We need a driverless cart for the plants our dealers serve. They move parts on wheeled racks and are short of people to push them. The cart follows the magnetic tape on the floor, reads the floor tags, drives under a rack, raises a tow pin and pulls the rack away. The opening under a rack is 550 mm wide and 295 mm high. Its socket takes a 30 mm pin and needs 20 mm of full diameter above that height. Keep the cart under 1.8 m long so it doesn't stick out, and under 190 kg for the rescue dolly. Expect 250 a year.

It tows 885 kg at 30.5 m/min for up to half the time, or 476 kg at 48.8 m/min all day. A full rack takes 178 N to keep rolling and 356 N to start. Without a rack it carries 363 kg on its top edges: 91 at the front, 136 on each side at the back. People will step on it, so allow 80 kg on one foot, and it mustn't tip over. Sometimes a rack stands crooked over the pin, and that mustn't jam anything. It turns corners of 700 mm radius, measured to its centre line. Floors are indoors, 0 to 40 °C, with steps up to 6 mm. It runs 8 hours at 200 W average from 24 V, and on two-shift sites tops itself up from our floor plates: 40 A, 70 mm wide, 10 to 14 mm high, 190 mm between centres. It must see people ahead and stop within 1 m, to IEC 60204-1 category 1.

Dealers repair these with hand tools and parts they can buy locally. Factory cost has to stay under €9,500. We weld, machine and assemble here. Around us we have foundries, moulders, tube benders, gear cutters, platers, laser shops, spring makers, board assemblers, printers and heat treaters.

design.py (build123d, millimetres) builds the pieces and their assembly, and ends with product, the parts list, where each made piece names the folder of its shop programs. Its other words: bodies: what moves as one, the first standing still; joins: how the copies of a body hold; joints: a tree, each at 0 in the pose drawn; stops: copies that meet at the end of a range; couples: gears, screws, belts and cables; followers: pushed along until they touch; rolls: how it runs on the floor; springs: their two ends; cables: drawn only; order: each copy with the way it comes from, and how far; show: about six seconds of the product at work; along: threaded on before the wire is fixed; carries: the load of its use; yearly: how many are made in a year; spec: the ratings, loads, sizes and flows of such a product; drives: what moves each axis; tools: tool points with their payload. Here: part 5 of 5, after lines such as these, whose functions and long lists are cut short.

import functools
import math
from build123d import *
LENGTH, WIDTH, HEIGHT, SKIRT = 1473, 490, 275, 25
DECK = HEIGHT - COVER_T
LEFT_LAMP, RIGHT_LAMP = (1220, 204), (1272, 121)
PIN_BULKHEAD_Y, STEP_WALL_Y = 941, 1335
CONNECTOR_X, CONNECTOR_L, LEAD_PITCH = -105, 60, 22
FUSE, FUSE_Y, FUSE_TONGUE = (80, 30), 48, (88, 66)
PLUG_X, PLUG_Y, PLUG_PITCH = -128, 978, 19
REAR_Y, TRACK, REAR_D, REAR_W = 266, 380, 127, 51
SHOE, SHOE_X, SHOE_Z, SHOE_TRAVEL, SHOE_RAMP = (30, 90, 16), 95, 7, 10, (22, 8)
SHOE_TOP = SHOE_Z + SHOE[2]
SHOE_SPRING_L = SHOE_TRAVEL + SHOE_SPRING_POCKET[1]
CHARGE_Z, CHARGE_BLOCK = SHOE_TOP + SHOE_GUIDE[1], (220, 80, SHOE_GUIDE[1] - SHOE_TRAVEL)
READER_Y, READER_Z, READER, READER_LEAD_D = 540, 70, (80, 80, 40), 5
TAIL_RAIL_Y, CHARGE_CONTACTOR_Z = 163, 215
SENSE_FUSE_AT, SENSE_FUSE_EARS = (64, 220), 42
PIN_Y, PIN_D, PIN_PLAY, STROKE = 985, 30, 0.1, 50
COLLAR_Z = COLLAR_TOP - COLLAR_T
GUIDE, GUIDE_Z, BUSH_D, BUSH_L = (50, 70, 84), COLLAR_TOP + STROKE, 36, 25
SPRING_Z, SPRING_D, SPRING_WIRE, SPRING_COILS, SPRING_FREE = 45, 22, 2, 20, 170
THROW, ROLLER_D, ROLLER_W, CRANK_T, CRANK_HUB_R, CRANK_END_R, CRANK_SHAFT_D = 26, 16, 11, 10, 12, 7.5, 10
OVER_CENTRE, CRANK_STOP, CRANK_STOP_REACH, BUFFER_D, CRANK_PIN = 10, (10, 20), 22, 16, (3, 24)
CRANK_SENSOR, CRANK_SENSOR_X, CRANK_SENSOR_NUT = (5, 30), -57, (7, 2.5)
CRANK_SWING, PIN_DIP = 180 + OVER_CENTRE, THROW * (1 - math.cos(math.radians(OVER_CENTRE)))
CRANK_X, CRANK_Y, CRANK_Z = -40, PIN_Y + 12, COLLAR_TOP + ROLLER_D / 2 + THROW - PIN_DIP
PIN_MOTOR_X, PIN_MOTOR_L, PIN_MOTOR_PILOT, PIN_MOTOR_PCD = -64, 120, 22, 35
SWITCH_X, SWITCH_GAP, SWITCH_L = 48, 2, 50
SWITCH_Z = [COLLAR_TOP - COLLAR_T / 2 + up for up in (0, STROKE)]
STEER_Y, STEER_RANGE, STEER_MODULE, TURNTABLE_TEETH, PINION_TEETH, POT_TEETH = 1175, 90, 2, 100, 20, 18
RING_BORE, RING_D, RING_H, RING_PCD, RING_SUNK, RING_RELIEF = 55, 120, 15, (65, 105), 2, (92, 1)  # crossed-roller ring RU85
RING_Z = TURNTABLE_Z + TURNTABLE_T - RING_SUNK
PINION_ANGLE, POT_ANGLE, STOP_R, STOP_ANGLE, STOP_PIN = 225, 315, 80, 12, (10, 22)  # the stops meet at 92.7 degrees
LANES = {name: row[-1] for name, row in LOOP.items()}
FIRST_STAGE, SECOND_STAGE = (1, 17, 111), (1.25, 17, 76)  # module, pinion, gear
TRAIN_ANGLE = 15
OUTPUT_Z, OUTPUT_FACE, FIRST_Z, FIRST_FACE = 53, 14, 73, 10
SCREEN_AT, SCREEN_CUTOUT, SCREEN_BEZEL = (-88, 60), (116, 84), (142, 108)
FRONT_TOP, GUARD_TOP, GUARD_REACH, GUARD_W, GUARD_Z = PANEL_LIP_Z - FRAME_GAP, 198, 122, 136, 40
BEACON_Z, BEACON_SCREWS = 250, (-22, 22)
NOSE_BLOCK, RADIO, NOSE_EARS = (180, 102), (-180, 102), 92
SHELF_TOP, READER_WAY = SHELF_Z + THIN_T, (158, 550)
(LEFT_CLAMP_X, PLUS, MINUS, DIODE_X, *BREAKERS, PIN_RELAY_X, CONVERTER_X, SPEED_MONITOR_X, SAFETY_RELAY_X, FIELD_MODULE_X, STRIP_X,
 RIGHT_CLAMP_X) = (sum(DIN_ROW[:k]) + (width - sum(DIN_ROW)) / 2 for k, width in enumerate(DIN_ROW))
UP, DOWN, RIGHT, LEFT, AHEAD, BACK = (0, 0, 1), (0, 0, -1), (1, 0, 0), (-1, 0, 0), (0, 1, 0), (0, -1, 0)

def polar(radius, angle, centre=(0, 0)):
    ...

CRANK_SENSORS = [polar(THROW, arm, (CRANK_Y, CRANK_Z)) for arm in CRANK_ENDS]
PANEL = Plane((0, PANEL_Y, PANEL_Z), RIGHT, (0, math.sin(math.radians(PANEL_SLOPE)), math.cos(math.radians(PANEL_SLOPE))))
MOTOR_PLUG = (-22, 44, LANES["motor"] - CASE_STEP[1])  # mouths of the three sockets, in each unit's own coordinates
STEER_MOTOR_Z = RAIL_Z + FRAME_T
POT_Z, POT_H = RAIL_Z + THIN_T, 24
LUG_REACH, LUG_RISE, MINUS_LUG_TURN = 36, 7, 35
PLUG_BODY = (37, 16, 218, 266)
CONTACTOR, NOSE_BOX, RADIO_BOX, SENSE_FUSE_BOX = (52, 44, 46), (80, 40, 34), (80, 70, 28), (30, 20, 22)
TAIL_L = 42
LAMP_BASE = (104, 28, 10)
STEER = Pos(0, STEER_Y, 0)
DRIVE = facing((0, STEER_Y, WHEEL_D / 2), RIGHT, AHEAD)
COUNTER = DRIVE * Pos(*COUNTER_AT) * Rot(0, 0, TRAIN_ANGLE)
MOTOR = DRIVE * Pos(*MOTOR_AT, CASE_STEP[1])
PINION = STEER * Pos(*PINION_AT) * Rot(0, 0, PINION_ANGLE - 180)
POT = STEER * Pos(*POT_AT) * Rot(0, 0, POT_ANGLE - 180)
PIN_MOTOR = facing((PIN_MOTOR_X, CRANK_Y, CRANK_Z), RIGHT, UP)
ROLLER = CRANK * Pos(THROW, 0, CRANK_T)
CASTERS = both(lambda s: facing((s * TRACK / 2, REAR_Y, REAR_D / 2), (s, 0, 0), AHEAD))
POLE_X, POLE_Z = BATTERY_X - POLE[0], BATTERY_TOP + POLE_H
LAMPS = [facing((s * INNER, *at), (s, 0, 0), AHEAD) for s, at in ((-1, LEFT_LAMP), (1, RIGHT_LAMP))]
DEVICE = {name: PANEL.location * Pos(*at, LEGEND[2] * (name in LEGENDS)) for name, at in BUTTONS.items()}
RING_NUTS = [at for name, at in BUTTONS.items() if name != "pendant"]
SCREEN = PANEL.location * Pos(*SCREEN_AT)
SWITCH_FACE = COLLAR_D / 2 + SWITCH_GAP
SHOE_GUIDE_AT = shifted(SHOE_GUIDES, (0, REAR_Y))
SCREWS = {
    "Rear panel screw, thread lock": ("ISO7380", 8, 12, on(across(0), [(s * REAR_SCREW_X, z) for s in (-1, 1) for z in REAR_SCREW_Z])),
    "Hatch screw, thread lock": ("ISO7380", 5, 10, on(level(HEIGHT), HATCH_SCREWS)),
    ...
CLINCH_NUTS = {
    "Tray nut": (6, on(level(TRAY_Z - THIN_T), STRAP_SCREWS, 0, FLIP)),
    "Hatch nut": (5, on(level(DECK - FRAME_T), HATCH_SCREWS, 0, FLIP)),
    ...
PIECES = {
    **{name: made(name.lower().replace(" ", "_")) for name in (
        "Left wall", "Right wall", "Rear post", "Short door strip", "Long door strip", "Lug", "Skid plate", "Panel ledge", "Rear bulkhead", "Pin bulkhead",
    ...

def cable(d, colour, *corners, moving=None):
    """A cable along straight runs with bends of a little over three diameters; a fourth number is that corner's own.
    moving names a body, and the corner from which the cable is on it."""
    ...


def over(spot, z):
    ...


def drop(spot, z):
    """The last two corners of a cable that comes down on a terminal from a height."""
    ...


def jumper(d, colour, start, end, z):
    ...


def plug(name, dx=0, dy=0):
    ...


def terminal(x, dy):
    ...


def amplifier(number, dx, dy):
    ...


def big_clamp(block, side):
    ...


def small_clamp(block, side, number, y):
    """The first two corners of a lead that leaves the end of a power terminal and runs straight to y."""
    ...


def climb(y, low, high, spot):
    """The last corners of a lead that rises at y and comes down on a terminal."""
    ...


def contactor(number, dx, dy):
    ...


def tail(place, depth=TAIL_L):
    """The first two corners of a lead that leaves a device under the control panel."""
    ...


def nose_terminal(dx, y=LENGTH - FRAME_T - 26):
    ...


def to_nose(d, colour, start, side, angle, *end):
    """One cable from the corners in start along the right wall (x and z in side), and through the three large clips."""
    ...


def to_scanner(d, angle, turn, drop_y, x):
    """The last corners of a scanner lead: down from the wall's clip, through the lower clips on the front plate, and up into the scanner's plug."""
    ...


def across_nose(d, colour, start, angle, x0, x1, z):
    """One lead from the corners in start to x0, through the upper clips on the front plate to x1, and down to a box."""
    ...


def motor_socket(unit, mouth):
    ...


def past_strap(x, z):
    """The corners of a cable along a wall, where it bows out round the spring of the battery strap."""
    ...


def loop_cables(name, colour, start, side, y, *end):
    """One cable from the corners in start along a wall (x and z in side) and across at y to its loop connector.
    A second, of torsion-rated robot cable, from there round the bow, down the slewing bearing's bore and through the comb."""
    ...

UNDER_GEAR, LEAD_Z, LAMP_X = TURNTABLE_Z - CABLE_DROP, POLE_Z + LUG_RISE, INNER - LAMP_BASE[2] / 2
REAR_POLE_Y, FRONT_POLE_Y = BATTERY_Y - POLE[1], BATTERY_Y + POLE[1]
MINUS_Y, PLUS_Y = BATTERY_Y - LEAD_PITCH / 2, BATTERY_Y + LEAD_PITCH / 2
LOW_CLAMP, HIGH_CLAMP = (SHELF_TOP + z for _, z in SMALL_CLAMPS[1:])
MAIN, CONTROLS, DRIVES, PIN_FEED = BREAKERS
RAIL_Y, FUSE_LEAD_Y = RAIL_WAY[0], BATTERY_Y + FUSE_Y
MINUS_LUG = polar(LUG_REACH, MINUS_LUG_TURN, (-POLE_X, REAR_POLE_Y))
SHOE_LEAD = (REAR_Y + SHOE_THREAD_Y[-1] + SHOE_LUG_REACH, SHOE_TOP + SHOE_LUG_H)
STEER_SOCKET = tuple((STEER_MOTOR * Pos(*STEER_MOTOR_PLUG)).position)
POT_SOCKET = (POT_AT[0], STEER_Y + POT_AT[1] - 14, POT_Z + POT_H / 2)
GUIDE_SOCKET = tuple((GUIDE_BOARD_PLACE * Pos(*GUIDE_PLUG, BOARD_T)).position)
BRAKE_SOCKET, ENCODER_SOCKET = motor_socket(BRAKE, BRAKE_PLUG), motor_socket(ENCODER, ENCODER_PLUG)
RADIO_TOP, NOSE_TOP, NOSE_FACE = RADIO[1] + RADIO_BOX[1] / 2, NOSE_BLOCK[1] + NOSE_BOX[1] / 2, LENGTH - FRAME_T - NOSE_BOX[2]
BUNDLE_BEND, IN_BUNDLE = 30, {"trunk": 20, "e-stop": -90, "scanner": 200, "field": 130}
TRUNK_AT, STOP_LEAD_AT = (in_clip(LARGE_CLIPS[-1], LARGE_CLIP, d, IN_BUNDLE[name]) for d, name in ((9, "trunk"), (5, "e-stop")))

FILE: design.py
FUSE_LEAD = (SENSE_FUSE_AT[0], TAIL_RAIL_Y - 14, SENSE_FUSE_AT[1])

CABLES = [
    # batteries, 25 mm2: the fuse lies in the link between them, and both leads of the connector's free half have a bow that gives when it is pulled
    *[cable(10, "red", (s * (POLE_X + LUG_REACH), FRONT_POLE_Y, LEAD_Z), (s * 112, FRONT_POLE_Y, LEAD_Z), (s * 112, FUSE_LEAD_Y, LEAD_Z), (s * FUSE[0] / 2, FUSE_LEAD_Y, LEAD_Z)) for s in (-1, 1)],
    cable(10, "red", (POLE_X + LUG_REACH, REAR_POLE_Y, LEAD_Z), (160, REAR_POLE_Y, LEAD_Z), (160, PLUS_Y, LEAD_Z), (CONNECTOR_X + CONNECTOR_L, PLUS_Y, LEAD_Z)),
    cable(10, "black", (*MINUS_LUG, LEAD_Z), (*polar(30, MINUS_LUG_TURN, MINUS_LUG), LEAD_Z), (115, 700, LEAD_Z), (115, MINUS_Y, LEAD_Z), (CONNECTOR_X + CONNECTOR_L, MINUS_Y, LEAD_Z)),
    cable(10, "red", (CONNECTOR_X - CONNECTOR_L, PLUS_Y, LEAD_Z), (-219, PLUS_Y, LEAD_Z), (-219, 660, 243), (-219, 414, 243), (PLUS, 340, 243), *drop(big_clamp(PLUS, 1), 243)),
    cable(10, "black", (CONNECTOR_X - CONNECTOR_L, MINUS_Y, LEAD_Z), (-207, MINUS_Y, LEAD_Z), (-207, 660, 243), (-207, 430, 243), (MINUS, 340, 243), *drop(big_clamp(MINUS, 1), 243)),
    # charging; the shoes' leads are fine-stranded, and follow them up and down
    cable(8, "red", (-10, 140, CHARGE_CONTACTOR_Z - CONTACTOR[1] / 2), (-10, 140, 110), (SHOE_X, 200, 110), *drop((SHOE_X, *SHOE_LEAD), 110), moving=("right shoe", -2)),
    cable(8, "red", (-CONTACTOR[0] / 2, 135, 230), (PLUS, 135, 230), *drop(big_clamp(PLUS, -1), 230)),
    cable(8, "black", *drop(big_clamp(MINUS, -1), 230)[::-1], (MINUS, 172, 230), (MINUS, 172, 110), (-SHOE_X, 205, 110), *drop((-SHOE_X, *SHOE_LEAD), 110), moving=("left shoe", -2)),
    cable(4, "grey", (CONTACTOR[0] / 2, 130, 230), (128, 130, 230), (128, 200, 241), (128, 330, 241), *drop(plug("charge", 3), 241)),
    cable(3, "red", (10, FUSE_LEAD[1], CHARGE_CONTACTOR_Z - CONTACTOR[1] / 2), (10, FUSE_LEAD[1], 180), *drop(over(FUSE_LEAD, SENSE_FUSE_AT[1] - SENSE_FUSE_BOX[0] / 2), 180)),
    cable(3, "red", (FUSE_LEAD[0] + SENSE_FUSE_BOX[1] / 2, *FUSE_LEAD[1:]), (122, *FUSE_LEAD[1:]), (122, 200, 241), (122, 328, 241), *drop(plug("charge", -3), 241)),
    *[cable(4, colour, *drop((PLUG_X + dx, PLUG_Y + 8, PLUG_BODY[2]), under)[::-1], (x, PLUG_Y + 8, under), (x, PLUG_Y + 8, 106), (x, 480, 106), (x, 480, z), (x, 322, z), *end)
      for colour, dx, under, x, z, end in (("red", PLUG_PITCH / 2, 190, -211, 216, [(DIODE_X - 8, 322, 216), *drop(terminal(DIODE_X - 8, 33), 216)]),
                                           ("black", -PLUG_PITCH / 2, 196, -216, HIGH_CLAMP, small_clamp(MINUS, 1, 2, 322)[::-1]))],
    jumper(4, "red", terminal(DIODE_X - 1, 35), terminal(MAIN, 35), 216),
    # motors and brake, along the left wall
    *loop_cables("motor", "orange", drop(amplifier(0, -20, 42), 233)[::-1], (-202, 233), RAIL_Y - 5.5, (LANES["motor"], STEER_Y + 52, UNDER_GEAR), motor_socket(MOTOR, MOTOR_PLUG)),
    *loop_cables("brake", "black", drop(plug("brake"), 233)[::-1] + ((100, 402, 233), (-150, 440, 233)), (-209, 233), RAIL_Y + 1,
                 (LANES["brake"], STEER_Y + 68, UNDER_GEAR), (BRAKE_SOCKET[0], STEER_Y + 68, BRAKE_SOCKET[2]), BRAKE_SOCKET),
    cable(6, "orange", *drop(amplifier(1, -20, 42), 222)[::-1], (-100, 555, 222), (-215.5, 555, 222), (-215.5, 600, 232), *past_strap(-215.5, 232),
          (-215.5, RAIL_Y + 7, 233), (-168, RAIL_Y + 7, 233), (-140, *STEER_SOCKET[1:]), STEER_SOCKET),
    cable(5, "orange", *drop(terminal(PIN_RELAY_X - 5, 35), 222)[::-1], (-80, 330, 222), (-190, 330, 210), (-190, 500, 210), (-202, 500, 116), (-202, CRANK_Y, 116), (-202, CRANK_Y, CRANK_Z),
          (PIN_MOTOR_X - PIN_MOTOR_L, CRANK_Y, CRANK_Z)),
    *[cable(3, "grey", *drop(terminal(PIN_RELAY_X + dx, 26), 226)[::-1], (PIN_RELAY_X + dx, y, 226), (x, y, 226), (x, y, 109), (x, turn, 109), (-104, turn, 109), (-104, turn, at[1]), (-104, *at),
            (CRANK_SENSOR_X - CRANK_SENSOR[1], *at))
      for at, dx, x, y, turn in zip(CRANK_SENSORS, (2, -3), (-200, -196), (352, 346), (970, 964))],
    cable(4, "black", *drop(plug("lamps", -3), 257)[::-1], (-229, 545, 257), (-229, 570, 229), (-222, 595, 229), *past_strap(-222, 229), (-222, 1060, 229),
          (LAMPS[0].position.X + 8, 1120, LEFT_LAMP[1]), (2 - LAMP_X, LEFT_LAMP[0] - LAMP_BASE[0] / 2, LEFT_LAMP[1])),
    # sensors and nose, along the right wall
    *loop_cables("encoder", "grey", drop(terminal(SPEED_MONITOR_X - 5, 35), 235)[::-1] + ((SPEED_MONITOR_X - 5, 324, 235), (170, 324, 235)), (207, 240), RAIL_Y,
                 (LANES["encoder"], STEER_Y + 60, UNDER_GEAR), (ENCODER_SOCKET[0], STEER_Y + 60, ENCODER_SOCKET[2]), ENCODER_SOCKET),
    *loop_cables("guide", "grey", drop(plug("guide"), 240)[::-1], (201, 240), RAIL_Y - 6, *drop(GUIDE_SOCKET, UNDER_GEAR)),
    cable(4, "grey", *drop(plug("pot"), 249)[::-1], (130, 548, 249), (213, 548, 249), (213, 595, 240), *past_strap(213, 240), (213, RAIL_Y + 6, 240),
          (POT_SOCKET[0], RAIL_Y + 6, 240), (POT_SOCKET[0], 1060, POT_SOCKET[2]), POT_SOCKET),
    cable(4, "black", *drop(plug("lamps", 3), 257)[::-1], (120, 560, 257), (222, 560, 257), (222, 600, 241), *past_strap(222, 241), (222, 1060, 241),
          (LAMP_X - 2, 1120, 241), (LAMP_X - 2, 1120, RIGHT_LAMP[1]), (LAMP_X - 2, RIGHT_LAMP[0] - LAMP_BASE[0] / 2, RIGHT_LAMP[1])),
    *[cable(4, "yellow", *drop(terminal(SAFETY_RELAY_X + dx, 35), 216)[::-1], (SAFETY_RELAY_X + dx, y, 216), (x, y, 216), (x, y, 116), (x, PIN_Y, 116), *rise, (SWITCH_FACE + SWITCH_L, PIN_Y, z))
      for dx, x, y, rise, z in ((12, 203, 352, [(130, PIN_Y, SWITCH_Z[0])], SWITCH_Z[0]), (18, 213, 346, [(213, PIN_Y, SWITCH_Z[1])], SWITCH_Z[1]))],
    cable(READER_LEAD_D, "violet", *drop(plug("reader"), 200)[::-1], (READER_WAY[0], 500, 200), over(READER_WAY, 200), over(READER_WAY, READER_Z - 15), (READER[0] / 2 + 12, READER_WAY[1], READER_Z - 15)),
    to_nose(9, "grey", drop(terminal(STRIP_X - 3, 28), 233)[::-1], (206, 229), IN_BUNDLE["trunk"], (TRUNK_AT.X, NOSE_FACE, TRUNK_AT.Z)),
    to_nose(5, "yellow", drop(terminal(SAFETY_RELAY_X + 6, -27), 231)[::-1], (215, 231), IN_BUNDLE["e-stop"],
            (STOP_LEAD_AT.X, 1420, STOP_LEAD_AT.Z), tail(DEVICE["e-stop"], TAIL_L + 26)[1], tail(DEVICE["e-stop"])[0]),
    to_nose(6, "yellow", drop(terminal(SAFETY_RELAY_X - 5, -35), 230)[::-1], (222, 230), IN_BUNDLE["scanner"], *to_scanner(6, IN_BUNDLE["scanner"], 0, 1416, 3.5)),
    # the scanner's second lead: field choice from the field module, and the warning field's signal
    to_nose(5, "yellow", drop(terminal(FIELD_MODULE_X, -28), 221)[::-1], (211, 221), IN_BUNDLE["field"], *to_scanner(5, IN_BUNDLE["field"], 180, 1411, -3.5)),
    # in the nose
    *[cable(3, "blue", *tail(DEVICE[name]), *drop(nose_terminal(dx), z)) for name, dx, z in (("start", -4, 152), ("halt", -20, 144), ("horn", 22, 146), ("selector", -34, 138))],
    across_nose(4, "grey", tail(DEVICE["pendant"]), 216, -125, NOSE_BLOCK[0] - 16, NOSE_TOP),
    across_nose(4, "grey", tail(SCREEN, 34), 144, SCREEN_AT[0], NOSE_BLOCK[0] - 28, NOSE_TOP),
    across_nose(3, "black", [(0, STEP_WALL_Y - 8, BEACON_Z), (0, 1317, BEACON_Z), (-74, 1324, BEACON_Z), (-74, 1324, 194)], 72, -74, NOSE_BLOCK[0] - 4, NOSE_TOP),
    across_nose(4, "violet", [(RADIO[0] + 30, 1464, RADIO_TOP)], 288, RADIO[0] + 30, NOSE_BLOCK[0] + 8, NOSE_TOP),
    across_nose(3, "black", [*tail(DEVICE["antenna 2"]), (165, 1440, 165)], 0, 130, RADIO[0] + 15, RADIO_TOP),
    cable(3, "black", *tail(DEVICE["antenna 1"]), *drop((RADIO[0] - 15, 1460, RADIO_TOP), 158)),
    # on the electrical plate
    cable(5, "red", *small_clamp(PLUS, -1, 2, 196), *climb(196, HIGH_CLAMP, 222, terminal(MAIN, -34))),
    jumper(4, "red", terminal(MAIN, 26), terminal(DRIVES, 26), 218),
    jumper(3, "red", terminal(DRIVES, 35), terminal(CONTROLS, 35), 214),
    jumper(4, "red", terminal(DRIVES, -34), contactor(0, -16, -12), 243),
    jumper(4, "red", contactor(0, -16, 12), contactor(1, 16, -12), 215),
    *[jumper(4, "red", contactor(1, dx, 12), amplifier(k, 10, -42), 218) for k, dx in ((0, -16), (1, 16))],
    jumper(3, "red", contactor(1, 0, 12), terminal(PIN_FEED, 26), 235),
    *[cable(4, "black", *small_clamp(MINUS, 1, k, 334), (amplifier(k, -32, 0)[0], y, LOW_CLAMP), *climb(412, LOW_CLAMP, 200, amplifier(k, -32, -42))) for k, y in ((0, 380), (1, 334))],
    *[cable(3, "black", *small_clamp(MINUS, -1, k, y), *climb(y, LOW_CLAMP, 214, terminal(x, -32))) for k, x, y in ((0, CONVERTER_X + 8, 204), (1, PIN_RELAY_X + 6, 210))],
    jumper(3, "red", terminal(PIN_FEED, -35), terminal(PIN_RELAY_X - 2, -35), 214),
    jumper(3, "red", terminal(CONTROLS, -26), terminal(CONVERTER_X - 8, -26), 220),
    cable(3, "red", *drop(terminal(CONTROLS, -35), 221)[::-1], (CONTROLS + 16, 214, 221), (STRIP_X - 35, 214, 221), *drop(terminal(STRIP_X - 19, -35), 221)),
    jumper(4, "blue", terminal(CONVERTER_X + 8, 26), terminal(STRIP_X - 22, 26), 226),
    jumper(4, "blue", terminal(STRIP_X - 34, 26), terminal(SAFETY_RELAY_X + 16, 26), 216),
    jumper(4, "blue", terminal(STRIP_X - 22, 35), plug("supply"), 223),
    jumper(4, "grey", terminal(STRIP_X + 22, 35), plug("nose"), 223),
    *[jumper(4, "yellow", terminal(SAFETY_RELAY_X + x, 35), contactor(k, dx, -12), z) for k, x, dx, z in ((0, -16, 16, 216), (1, -8, -16, 230))],
    *[jumper(3, "yellow", terminal(x, 35), plug("safety", 0, dy), 229) for x, dy in ((SAFETY_RELAY_X + 3, 4), (FIELD_MODULE_X, -4))],
    jumper(4, "grey", terminal(SPEED_MONITOR_X + 5, 35), plug("encoder"), 222),
    jumper(4, "grey", terminal(PIN_RELAY_X + 7, 35), plug("coils"), 246),
    jumper(4, "grey", plug("drive"), amplifier(0, 32, 20), 208),
    jumper(4, "grey", plug("steer"), amplifier(1, 28, -36), 200),
]


# Assembly

def each(name, *numbers):
    """Copies by number; all of them for a kind of screw or clinch nut."""
    name = next(full for full in PIECES if full.split(",")[0] == name)
    row = SCREWS.get(name) or CLINCH_NUTS.get(name)
    return [f"{name}-{k}" for k in numbers or range(1, len(row[-1]) + 1 if row else 2)]


def copies(*names):
    return [copy for name in names for copy in (name if isinstance(name, list) else each(name))]


def put(names, way=None, travel=60, path=None):
    names = [names] if isinstance(names, str) and names.startswith("@") else copies(names)
    return {"put": names, **({"path": path} if path else {"from": way, "travel": travel} if way else {})}


def group(name, *steps):
    return {"group": name, "steps": list(steps)}


def scaled(way, length):
    return [v * length for v in way]


WALL_LUGS = {1: (1, 2), 2: (3, 4, 5)}


def side_of_frame(name, k, inward):
    """One wall with the small pieces that are welded to it; k is 1 on the left and 2 on the right."""
    two = (2 * k - 1, 2 * k)
    return group(name.lower(), put(name), put(each("Hatch nut", *two), DOWN, 20),
                 put(each("Short door strip", *two) + each("Long door strip", *two) + each("Rear post", k) + each("Lug", *WALL_LUGS[k]) + each("Panel ledge", k), inward, 80))


def bearing(name, k):
    return each(f"{name} bearing inner ring", k) + each(f"{name} bearing outer ring", k)


def rear_wheel(k, outward, inward):
    return [group(f"rear wheel {k}", put(each("Rear wheel hub", k) + each("Rear tyre", k)), put(bearing("Rear", 2 * k - 1), inward), put(each("Hub spacer", k), outward), put(bearing("Rear", 2 * k), outward)),
            put(f"@rear wheel {k}", DOWN, 160), put(each("Fork spacer", 2 * k - 1, 2 * k), DOWN, 120), put(each("Axle bolt", k), outward, 130), put(each("Axle nut", k), inward, 30)]


TRAIN_WAY = (0, *polar(1, TRAIN_ANGLE))
PINION_WAY, POT_WAY = (*polar(1, PINION_ANGLE - 180), 0), (*polar(1, POT_ANGLE - 180), 0)
PANEL_UP, PANEL_DOWN = tuple(PANEL.z_dir), tuple(-PANEL.z_dir)
RAIL_DEVICES = copies(each("Power terminal", 1, 2), "Charge diode", each("Circuit breaker", 1, 2, 3, 4), "Pin relay", "Converter", "Speed monitor", "Safety relay", "Field module", "Terminal strip")

ORDER = [
    side_of_frame("Left wall", 1, RIGHT), side_of_frame("Right wall", 2, LEFT),
    put("Battery tray"), put("Tray nut", DOWN, 30), put("Rear bulkhead", BACK), put("Pin bulkhead", AHEAD),
    put(copies("Left rail", "Right rail"), AHEAD), put("Step wall", AHEAD), put("@left wall", LEFT, 100),
    group("front plate", put("Front plate"), put("Guard nut", BACK, 20)), put("@front plate", RIGHT, 500), put("Caster plate", RIGHT, 500), put("@right wall", RIGHT, 100),
    put(each("Skid plate", 1, 2), DOWN, 30), put(each("Skid", 1, 2), DOWN, 30),
    put(each("Rear grommet", 1, 2, 3, 4) + each("Front grommet", 1, 2, 3, 4), BACK, 20), put(each("Small grommet", 1), LEFT, 15), put(each("Small grommet", 2), RIGHT, 15),

    put(each("Fork half", 1, 2, 3, 4), DOWN, 150), put("Fork screw", DOWN, 150), *rear_wheel(1, LEFT, RIGHT), *rear_wheel(2, RIGHT, LEFT),
    group("charge bracket", put("Charge bracket"), put("Charge block nut", UP, 20)), put("@charge bracket", DOWN, 150), put("Charge bracket screw", DOWN, 150),
    *[group(f"shoe {k}", put(each("Charge shoe", k)), put(each("Shoe lug", k), UP), put(each("Shoe washer", k), UP), put(each("Shoe screw", k), UP)) for k in (1, 2)],
    group("charge contacts", put("Charge block"), put(each("Shoe spring", 1, 2, 3, 4), DOWN), put("@shoe 1", DOWN), put("@shoe 2", DOWN), put(each("Shoe guide", 1, 2, 3, 4), UP, 80)),
    put("@charge contacts", DOWN, 150), put("Charge block screw", DOWN, 80),
    group("reader", put("Transponder reader"), put("Reader bracket", UP), put("Reader screw", UP)), put("@reader", DOWN, 120), put("Reader bracket screw", BACK, 30),
    group("tail rail", put("Tail rail"), put("Tail rail nut", DOWN, 20), put(copies("Contactor nut", "Sense fuse nut"), AHEAD, 20),
          put(copies("Charge contactor", "Sense fuse"), BACK), put(copies("Charge contactor screw", "Sense fuse screw"), BACK)),
    put("@tail rail", path=[scaled(DOWN, 8), scaled(AHEAD, 110), scaled(UP, 120)]), put("Tail rail screw", UP),

    group("pin", put("Tow pin"), put("Pin collar", UP, 160)),
    group("crank", put("Pin crank"), put(copies("Roller stud", "Crank roller"), RIGHT), put("Roller nut", LEFT)),
    *[group(f"crank stop {k}", put(each("Crank stop", k)), put(each("Stop buffer", k), RIGHT, 30)) for k in (1, 2)],
    group("pin unit", put("Pin bracket"), put(each("Crank sensor", 1, 2), LEFT), put(each("Crank sensor nut", 1, 2), LEFT), put(each("Crank sensor nut", 3, 4), RIGHT, 20),
          put(copies("Pin motor", "Pin motor shaft"), LEFT), put("Pin motor screw", RIGHT, 30),
          put(each("Pin sensor", 1, 2), RIGHT), put(each("Sensor nut", 1, 2), LEFT, 20), put(each("Sensor nut", 3, 4), RIGHT),
          put("Spring rod", UP, 160), put("Rod screw", DOWN), put("Pin spring", UP, 160), put("@pin", UP, 100),
          put("@crank", path=[scaled(RIGHT, 11), scaled(AHEAD, 80)]), put("Crank spring pin", (0, *polar(1, OVER_CENTRE))),
          put("@crank stop 1", AHEAD, 40), put("@crank stop 2", AHEAD, 40), put("Crank stop screw", LEFT, 130)),
    put("@pin unit", DOWN, 280), put("Pin bracket screw", AHEAD, 100),
    group("pin guide", put("Pin guide"), put(each("Pin bush", 1), DOWN), put(each("Pin bush", 2), UP), put("Pin wiper", UP)), put("@pin guide", UP, 110), put("Guide screw", BACK),
    group("charge plug", put("Plug bracket"), put("Manual charge plug", AHEAD), put("Plug screw", AHEAD), put("Plug cap", UP)), put("@charge plug", UP, 80), put("Plug bracket screw", AHEAD),

    put(copies("Laser scanner", "Scanner window"), AHEAD), put("Scanner screw", BACK, 30), put(copies("Upper guard", "Lower guard"), AHEAD, 140),
    put(copies("Upper guard screw", "Lower guard screw"), AHEAD, 140),
    *[put(name, path=[scaled(BACK, 10), scaled(inward, 80), scaled(DOWN, 140)]) for name, inward in (("Nose terminals", LEFT), ("Radio module", RIGHT))], put("Nose box screw", BACK),
    put(each("Large cable clip", 1, 2, 3), DOWN), put(each("Clip screw", 1, 2, 3), DOWN), put(each("Small cable clip", 1, 2, 3, 4), BACK), put(each("Clip screw", 4, 5, 6, 7), BACK),

    group("drive motor", put(copies("Drive motor", "Drive armature")), put("Motor pinion", RIGHT), put("Spring pin", TRAIN_WAY),
          put(copies("Brake", "Brake disc"), LEFT, 80), put("Brake screw", LEFT), put(copies("Encoder", "Encoder disc"), LEFT), put("Encoder screw", LEFT)),
    group("cheek", put("Wheel cheek"), put(bearing("Axle", 2), LEFT)),
    group("drive plate", put("Drive plate"), put(each("Stop pin", 1, 2), DOWN), put(each("Gear guard", 1, 2), DOWN), put("Gear guard screw", DOWN)),
    group("countershaft", put("Countershaft"), put("First key", TRAIN_WAY, 20), put("First gear", RIGHT), put("Countershaft spacer", RIGHT), put(bearing("Counter", 2), RIGHT)),
    group("steering motor", put(copies("Steering motor", "Steering motor shaft")), put("Motor plate", DOWN), put("Steering motor screw", DOWN),
          put("Steering pinion", DOWN), put("Pinion spring pin", PINION_WAY)),
    group("potentiometer", put(copies("Potentiometer", "Potentiometer shaft")), put("Potentiometer plate", DOWN), put("Potentiometer nut", DOWN),
          put("Potentiometer gear", DOWN), put("Gear spring pin", POT_WAY)),
    group("guide sensor", put("Guide sensor housing"), put("Guide sensor board", UP), put("Guide board screw", UP), {**put("Sensor potting"), "in_place": "poured"},
          put("Sensor bracket", UP), put("Sensor screw", UP, 120), put("Sensor grommet", UP, 15)),
    group("drive module", put("Gear case"), put("Shaft seal", LEFT), put(bearing("Axle", 1), RIGHT), put(bearing("Counter", 1), RIGHT),
          put("@drive motor", LEFT, 80), put("Drive motor screw", RIGHT), put("Drive axle", LEFT, 80), put("Output spacer", RIGHT),
          put("Output key", path=[scaled(TRAIN_WAY, 6), scaled(RIGHT, 60)]), put("Output gear", RIGHT), put(each("Axle cap", 2), RIGHT), put(each("Axle screw", 2), RIGHT),
          put("@countershaft", RIGHT), put(each("Case dowel", 1, 2), RIGHT), put("Case cover", RIGHT), put("Case screw", RIGHT),
          put(each("Turntable dowel", 1, 2), UP), put("Turntable gear", UP), put(copies("Turntable screw", "Stop screw"), UP), put("Cable comb", DOWN), put("Comb screw", DOWN),
          put("Wheel key", path=[scaled(TRAIN_WAY, 10), scaled(DOWN, 100)]), put(copies("Drive wheel hub", "Drive tyre"), LEFT, 220), put("Wheel spacer", LEFT),
          put("@cheek", LEFT, 140), put(each("Axle cap", 1), LEFT), put(each("Axle screw", 1), LEFT), put("Cheek screw", DOWN),
          put(copies("Slewing bearing inner ring", "Slewing bearing outer ring"), UP), put("Outer ring screw", UP), put("Slewing hub", UP), put("@drive plate", UP), put("Inner ring screw", UP),
          put("@steering motor", UP, 80), put("Motor plate screw", UP), put("@potentiometer", UP, 80), put("Potentiometer plate screw", UP),
          put("Loop bracket", UP), put("Loop bracket screw", UP, 80), put(each("Loop connector", 1, 2), AHEAD), put(each("Loop connector nut", 1, 2), BACK, 40),
          put("Hub liner", UP, 25), put("@guide sensor", AHEAD), put("Sensor bracket screw", AHEAD)),
    put("@drive module", DOWN, 280), put("Drive plate screw", UP, 90),

    group("electrics", put("Electrical plate"), put(each("Standoff", *range(1, 7)) + each("Device nut"), DOWN), put("Reader grommet", UP, 15), put("DIN rail", UP), put("DIN rail screw", UP),
          put(RAIL_DEVICES[::2], UP, 110), put(RAIL_DEVICES[1::2], UP, 110), put(each("End clamp", 1), LEFT, 30), put(each("End clamp", 2), RIGHT, 30),
          put(each("Motor amplifier", 1, 2) + each("Motor contactor", 1, 2), UP), put("Device screw", UP), put("Control board", UP), put("Control board screw", UP)),
    put("@electrics", UP, 140), put("Electrical plate screw", UP, 140),
    group("control panel", put("Control panel"), put(copies(each("Legend plate", 1, 2, 3), "Emergency stop plate"), PANEL_UP),
          put(copies("Start button", "Halt button", "Emergency stop button", "Selector switch", "Horn", "Pendant socket", each("Antenna", 1, 2), each("Blanking plug", 1, 2)), PANEL_UP),
          put(each("Panel nut", *range(1, len(RING_NUTS) + 1)), PANEL_DOWN), put(copies("Touch screen", "Screen glass"), PANEL_UP), put(copies("Screen screw", "Pendant screw"), PANEL_UP)),
    put("@control panel", UP, 130), put("Panel screw", PANEL_UP),
    put(copies("Warning light", "Warning light cap"), path=[scaled(AHEAD, 10), scaled(UP, 60)]), put("Light screw", BACK, 30),

    put(each("Battery", 1, 2), UP, 260), put(each("Cable lug", 1, 2, 3, 4), UP), put("Pole screw", UP), put(each("Pole boot", 1, 2, 3, 4), UP),
    group("strap", put("Battery strap"), put("Battery pad", DOWN), put(copies("Harness connector", "Main fuse"), UP), put("Connector screw", UP)), put("@strap", UP, 90),
    put(each("Strap spring", 1, 2), UP, 90), put(each("Strap screw", 1, 2), UP, 90),
    put("Battery connector", path=[scaled(RIGHT, 20), scaled(UP, 60)]),

    group("left door", put("Left front door"), put("Left side lamp", RIGHT), put(each("Lamp screw", 1, 2), LEFT), put(each("Lamp nut", 1, 2), RIGHT)),
    group("right door", put("Right front door"), put("Right side lamp", LEFT), put(each("Lamp screw", 3, 4), RIGHT), put(each("Lamp nut", 3, 4), LEFT)),
    put("@left door", LEFT), put(each("Rear door", 1), LEFT), put(each("Door screw", *range(1, 9)), LEFT),
    put("@right door", RIGHT), put(each("Rear door", 2), RIGHT), put(each("Door screw", *range(9, 17)), RIGHT),
    put("Rear panel", BACK), put("Rear panel screw", BACK),
    group("front cover", put("Front cover"), put("Cover rib", DOWN, 30)),
    put(copies("Rear hatch", "Middle cover"), UP), put("@front cover", UP), put(copies("Hatch screw", "Cover screw"), UP),
    group("battery cover", put("Battery cover"), put(each("Cover stud", 1, 2), UP)), put("@battery cover", UP),
]


def joined(how, host, *names):
    return [[copy, host, how] for copy in copies(*names)]


# All welds are MIG fillet or stitch welds, made in a jig before the frame is coated. The door strips are welded along their inner edge only.
JOINS = [
    *[join for k, wall in ((1, "Left wall-1"), (2, "Right wall-1")) for join in joined(
        "weld", wall, each("Short door strip", 2 * k - 1, 2 * k), each("Long door strip", 2 * k - 1, 2 * k), each("Rear post", k), each("Lug", *WALL_LUGS[k]),
        each("Panel ledge", k), each("Skid plate", k), "Rear bulkhead", "Pin bulkhead", "Step wall", "Front plate", "Caster plate", wall.replace("wall-1", "rail"))],
    *joined("weld", "Battery tray-1", "Rear bulkhead", "Pin bulkhead"), *joined("weld", "Front plate-1", each("Skid plate", 1, 2)),
    *joined("weld", "Pin bulkhead-1", "Left rail", "Right rail"), *joined("weld", "Step wall-1", "Left rail", "Right rail"),
    *joined("weld", "Front cover-1", "Cover rib"),
    *joined("press", "Battery tray-1", "Tray nut"), *joined("press", "Battery cover-1", each("Cover stud", 1, 2)),
    *joined("press", "Left wall-1", each("Hatch nut", 1, 2)), *joined("press", "Right wall-1", each("Hatch nut", 3, 4)),
    *joined("press", "Tail rail-1", "Tail rail nut", "Contactor nut", "Sense fuse nut"), *joined("press", "Front plate-1", "Guard nut"), *joined("press", "Charge bracket-1", "Charge block nut"),
    *joined("press", "Electrical plate-1", each("Standoff", *range(1, 7)), "Device nut"), *joined("press", "Drive plate-1", each("Stop pin", 1, 2)),
    *joined("rests", "Battery cover-1", "Left wall", "Right wall", "Pin bulkhead"),
    *joined("snap", "Rear bulkhead-1", each("Rear grommet", 1, 2, 3, 4)), *joined("snap", "Pin bulkhead-1", each("Front grommet", 1, 2, 3, 4)),
    *[[f"Small grommet-{k}", f"{host}-1", "snap"] for k, host in enumerate(("Left rail", "Right rail"), 1)], *joined("snap", "Slewing hub-1", "Hub liner"),
    *[[f"Pole boot-{k}", f"Cable lug-{k}", "snap"] for k in (1, 2, 3, 4)],
    *[[f"Rear bearing outer ring-{k}", f"Rear wheel hub-{(k + 1) // 2}", "press"] for k in (1, 2, 3, 4)],
    *joined("press", "Pin guide-1", each("Pin bush", 1, 2), "Pin wiper"), *joined("press", "Tow pin-1", "Pin collar"),
    *joined("press", "Gear case-1", "Shaft seal", each("Axle bearing outer ring", 1), each("Counter bearing outer ring", 1), each("Case dowel", 1, 2), each("Turntable dowel", 1, 2)),
    *joined("press", "Wheel cheek-1", each("Axle bearing outer ring", 2)),
    *joined("press", "Countershaft-1", "First gear", each("Counter bearing inner ring", 2)),
    *joined("press", "Drive armature-1", "Spring pin"), *joined("press", "Pin motor shaft-1", "Crank spring pin"),
    *joined("press", "Steering motor shaft-1", "Pinion spring pin"), *joined("press", "Potentiometer shaft-1", "Gear spring pin"),
    *joined("press", "Drive armature-1", "Brake disc", "Encoder disc"),
    *joined("snap", "DIN rail-1", RAIL_DEVICES), *joined("clamp", "DIN rail-1", each("End clamp", 1, 2)),
    *[[f"Stop buffer-{k}", f"Crank stop-{k}", "press"] for k in (1, 2)], *joined("press", "Manual charge plug-1", "Plug cap"), *joined("glue", "Guide sensor housing-1", "Sensor potting"),
    *joined("snap", "Sensor bracket-1", "Sensor grommet"), *joined("snap", "Electrical plate-1", "Reader grommet"), *joined("glue", "Battery strap-1", "Battery pad"),
    *joined("press", "Harness connector-1", "Battery connector"),  # a plug that its contact springs hold
]

BODIES = {
    "frame": ["Left wall-1"],
    "turntable": copies(
        "Turntable gear", "Slewing bearing outer ring", "Outer ring screw", "Turntable screw", "Stop screw", each("Turntable dowel", 1, 2), "Gear case", "Case cover",
        "Cheek screw", "Cable comb", "Comb screw",
        "Case screw", each("Case dowel", 1, 2), "Wheel cheek", "Shaft seal", each("Axle bearing outer ring", 1, 2), each("Counter bearing outer ring", 1, 2), "Drive motor",
        "Drive motor screw", "Brake", "Brake screw", "Encoder", "Encoder screw", "Sensor bracket", "Sensor bracket screw", "Guide sensor housing", "Sensor screw",
        "Guide sensor board", "Guide board screw", "Sensor potting", "Sensor grommet"),
    "drive wheel": copies("Drive axle", "Drive wheel hub", "Drive tyre", "Wheel key", "Wheel spacer", "Output spacer", "Output key", "Output gear", each("Axle cap", 1, 2),
                          "Axle screw", each("Axle bearing inner ring", 1, 2)),
    "countershaft": copies("Countershaft", "First key", "First gear", "Countershaft spacer", each("Counter bearing inner ring", 1, 2)),
    "armature": copies("Drive armature", "Motor pinion", "Spring pin", "Brake disc", "Encoder disc"),
    "steering pinion": copies("Steering motor shaft", "Steering pinion", "Pinion spring pin"),
    "potentiometer gear": copies("Potentiometer shaft", "Potentiometer gear", "Gear spring pin"),
    **{f"{side} rear wheel": each("Rear wheel hub", k) + each("Rear tyre", k) + each("Rear bearing outer ring", 2 * k - 1, 2 * k) for k, side in ((1, "left"), (2, "right"))},
    "crank": copies("Pin motor shaft", "Pin crank", "Crank spring pin", "Roller stud", "Roller nut"),
    "roller": copies("Crank roller"),
    "tow pin": copies("Tow pin", "Pin collar"),
    **{f"{side} shoe": copies(*(each(name, k) for name in ("Charge shoe", "Shoe lug", "Shoe washer", "Shoe screw")), each("Shoe guide", 2 * k - 1, 2 * k))
       for k, side in ((1, "left"), (2, "right"))},
}


def hinge(name, parent, body, place, axis, **more):
    return {"name": name, "type": "hinge", "on": parent, "moves": body, "at": list(place.position), "axis": axis, **more}


product = {
    "name": "Low-profile tunnelling tow cart (automated guided vehicle)",
    "yearly": 250,
    "pieces": PIECES,
    "bodies": BODIES,
    "joins": JOINS,
    "joints": [
        hinge("steering", "frame", "turntable", STEER * Pos(0, 0, RING_Z + RING_H / 2), UP, range=[-STEER_RANGE, STEER_RANGE]),
        hinge("steering pinion", "frame", "steering pinion", PINION * Pos(0, 0, STEER_MOTOR_Z), UP),
        hinge("potentiometer", "frame", "potentiometer gear", POT * Pos(0, 0, POT_Z), UP),
        hinge("drive wheel", "turntable", "drive wheel", DRIVE, LEFT),
        hinge("countershaft", "turntable", "countershaft", COUNTER * Pos(0, 0, FIRST_Z), LEFT),
        hinge("drive motor", "turntable", "armature", MOTOR, LEFT),
        hinge("left rear wheel", "frame", "left rear wheel", CASTERS[0], LEFT),
        hinge("right rear wheel", "frame", "right rear wheel", CASTERS[1], LEFT),
        hinge("pin crank", "frame", "crank", PIN_MOTOR, LEFT, range=[0, CRANK_SWING]),
        hinge("crank roller", "crank", "roller", ROLLER * Pos(0, 0, ROLLER_W / 2), LEFT),
        {"name": "tow pin", "type": "slide", "on": "frame", "moves": "tow pin", "at": [0, PIN_Y, GUIDE_Z + GUIDE[2] / 2], "axis": UP, "range": [-PIN_DIP, STROKE]},
        *[{"name": f"{side} shoe", "type": "slide", "on": "frame", "moves": f"{side} shoe", "at": [x, REAR_Y, CHARGE_Z], "axis": UP, "range": [0, SHOE_TRAVEL]}
          for side, x in (("left", -SHOE_X), ("right", SHOE_X))],
    ],
    "couples": [
        {"follows": "steering pinion", "drive": "steering", "ratio": -TURNTABLE_TEETH / PINION_TEETH, "between": ["Steering pinion-1", "Turntable gear-1"]},
        {"follows": "potentiometer", "drive": "steering", "ratio": -TURNTABLE_TEETH / POT_TEETH, "between": ["Potentiometer gear-1", "Turntable gear-1"]},
        {"follows": "countershaft", "drive": "drive wheel", "ratio": -SECOND_STAGE[2] / SECOND_STAGE[1], "between": ["Countershaft-1", "Output gear-1"]},
        {"follows": "drive motor", "drive": "countershaft", "ratio": -FIRST_STAGE[2] / FIRST_STAGE[1], "between": ["Motor pinion-1", "First gear-1"]},
    ],
    "followers": [{"joint": "tow pin", "between": ["Pin collar-1", "Crank roller-1"], "toward": 1}],
    "stops": [
        {"joint": "tow pin", "at": STROKE, "between": ["Pin collar-1", "Pin guide-1"]},
        *[{"joint": "pin crank", "at": at, "between": ["Pin crank-1", f"Stop buffer-{k}"]} for k, at in ((1, 0), (2, CRANK_SWING))],
        *[{"joint": f"{side} shoe", "at": at, "between": [copy, "Charge block-1"]} for k, side in ((1, "left"), (2, "right"))
          for at, copy in ((0, *each("Shoe guide", 2 * k)), (SHOE_TRAVEL, f"Charge shoe-{k}"))],
    ],
    "springs": [
        {"copy": "Pin spring-1", "from": ["frame", [0, PIN_Y, SPRING_Z]], "to": ["tow pin", [0, PIN_Y, COLLAR_Z]]},
        *[{"copy": f"Shoe spring-{k}", "from": ["left shoe" if x < 0 else "right shoe", [x, y, SHOE_TOP]], "to": ["frame", [x, y, SHOE_TOP + SHOE_SPRING_L]]}
          for k, (x, y) in enumerate(SHOE_GUIDE_AT, 1)],
    ],

    "rolls": {"along": AHEAD, "wheels": [["drive wheel", "Drive tyre-1"], ["left rear wheel", "Rear tyre-1"], ["right rear wheel", "Rear tyre-2"]], "driven_by": "drive wheel"},
    "drives": [
        {"joint": "drive wheel", "by": ["Drive motor-1", "Drive armature-1"], "rated": 11.5, "peak": 30.5, "speed": 622, "brake": True},
        {"joint": "steering", "by": ["Steering motor-1", "Steering motor shaft-1"], "rated": 20, "peak": 40, "speed": 60},
        {"joint": "pin crank", "by": ["Pin motor-1", "Pin motor shaft-1"], "rated": 5, "peak": 10, "speed": 120},
    ],
    # The pin tows 885 kg. The deck takes 91 kg over the drive wheel and 136 kg over each rear wheel, on its edges above the walls;
    "tools": [{"on": "Middle cover-1", "at": [0, 494, HEIGHT], "payload_kg": 363}],
    "carries": [{"on": ["Left wall-1", "Right wall-1"], "newtons": 3560}],
    # Supply rails
    #   24 V battery rail: two 12 V 105 Ah batteries in series with a 100 A fuse between them, quick connector, power terminals, 32 A main breaker; 25 mm2.
    #   Charging: floor shoes at 40 A through the charge contactor to the power terminals, 16 mm2; manual plug at 25 A through the charge diode
    #   and the main breaker, 4 mm2. The diode keeps the battery's voltage off the plug.
    #   24 V drive rail: 20 A breaker and two motor contactors in series, 4 mm2. 24 V pin rail: from these through a 4 A breaker to the reversing relay.
    #   24 V control rail: 6 A breaker, 60 W converter, terminal strip. 5 V rail: converter on the control board, 0.5 A.
    #   The selector is fed from the 6 A breaker. At "on" it starts the converter, which cuts out by itself at 21 V; at "off" everything is dead and the brake is on.
    #   A dead cart is moved on the rescue dolly; the brake's own lever frees the wheel only while a hand holds it.
    # Loads and inputs
    #   Drive motor, 10.2 A with the full rack, 22.5 A to start and 19.5 A to brake: amplifier 1, 2 x 2.5 mm2 through the steering loop. It is set to 12 A without
    #   a time limit, 22.5 A for 5 s and 19.5 A for braking; its I2t model tells the control board to rest the cart when the mean over 10 minutes passes 7.6 A.
    #   Steering motor, 2 A and 5 A peak: amplifier 2, limited to these, 2 x 1.5 mm2. Both report current and faults to the control board.
    #   Brake, 0.46 A: fed by the safety relay alone, switched on the control board, 2 x 0.5 mm2 through the loop.
    #   Encoder, 5 V: speed monitor, 6 cores through the loop; this passes the pulses on to the control board, 4 cores.
    #   Guide sensor with seven analogue outputs, 5 V: control board, 10 cores through the loop. Potentiometer, 5 V: control board, 3 cores.
    #   Pin motor, 1.3 A and 2.8 A peak: pin relay, 2 x 1 mm2. Crank sensors, 24 V: the relay's limit inputs, 3 cores each. At either sensor the relay
    #   shorts the motor, which stops the crank before its buffer, and tells the board; it cuts off at the peak current only if the pin is jammed.
    #   Pin sensors, 24 V: two channels each to the safety relay, 4 cores each; they say whether the pin itself is up or down.
    #   Charge contactor, 0.35 A: control board, 4 cores with its auxiliary contact. The shoes' voltage is tapped at the contactor with 2.5 mm2,
    #   and goes through the 1 A sense fuse beside it to the board. The contactor closes only on a charger's voltage, and opens before the cart moves.
    #   The board reads the battery's voltage behind the 6 A breaker, and holds the cart while a charger raises it.
    #   Reader, 24 V and RS-485, and side lamps: control board.
    #   Touch screen, radio, buttons, selector, horn, warning light and pendant: nose terminals, trunk cable, terminal strip, control board.
    # Stop circuit
    #   Emergency stop and scanner: two channels each to the safety relay; stop category 1 of IEC 60204-1. The relay drops its run signal, and the motor
    #   brakes with 19.5 A, 356 N at the tyre, half of what the tyre grips. It drops the brake and both motor contactors, and so all three motors, at standstill,
    #   at once if the speed monitor misses the ramp, and after 1.5 s at the latest. So the brake holds, and stops a moving cart only on a fault or loss of power.
    #   After a scanner stop the relay resets by itself 2 s after the field has cleared, and the horn sounds before the cart moves. After an emergency stop,
    #   a fault or switching on it resets only from the start button's second contact. Both resets need the two contactors' mirror contacts closed.
    #   The pendant's enabling switch bridges the scanner up to a monitored creep speed; nothing bridges the emergency stop.
    #   Scanner: three complementary pairs from the field module choose one of eight fields, four lengths by the monitored speed and two widths.
    #   The narrow one, for tunnelling, needs both pin sensors to say that the pin is down; otherwise the field is as wide as the rack.
    #   The control board has no part in this: it only reads the run signal, the pin's state and the warning field, on which it slows the cart.
    "cables": CABLES,
    "order": ORDER,
    "show": [
        {"move": {"drive wheel": 270}, "seconds": 1},
        {"move": {"pin crank": CRANK_SWING}, "seconds": 1.5},
        {"move": {"drive wheel": 630}, "seconds": 1.2},
        {"move": {"pin crank": 0, "steering": 56}, "seconds": 1.5},
        {"move": {"steering": -34}, "seconds": 1.5},
        {"move": {"steering": 0}, "seconds": 0.6},
    ],
    "spec": {
        "size": [WIDTH, LENGTH + GUARD_REACH, HEIGHT], "grams": 165000, "volts": 24, "watts": 200, "run_hours": 8, "celsius": [0, 40],
        # Starting with a full rack, and a loss of power with the rack pushing: the brake's 3 N m are 90 at the wheel.
        "loads": [{"on": "Tow pin-1", "newtons": 356, "way": BACK, "at": [0, PIN_Y, DECK]}, {"on": "Tow pin-1", "newtons": 1200, "way": AHEAD, "at": [0, PIN_Y, DECK]},
                  {"joint": "drive wheel", "newton_metres": 90}],
    },
}
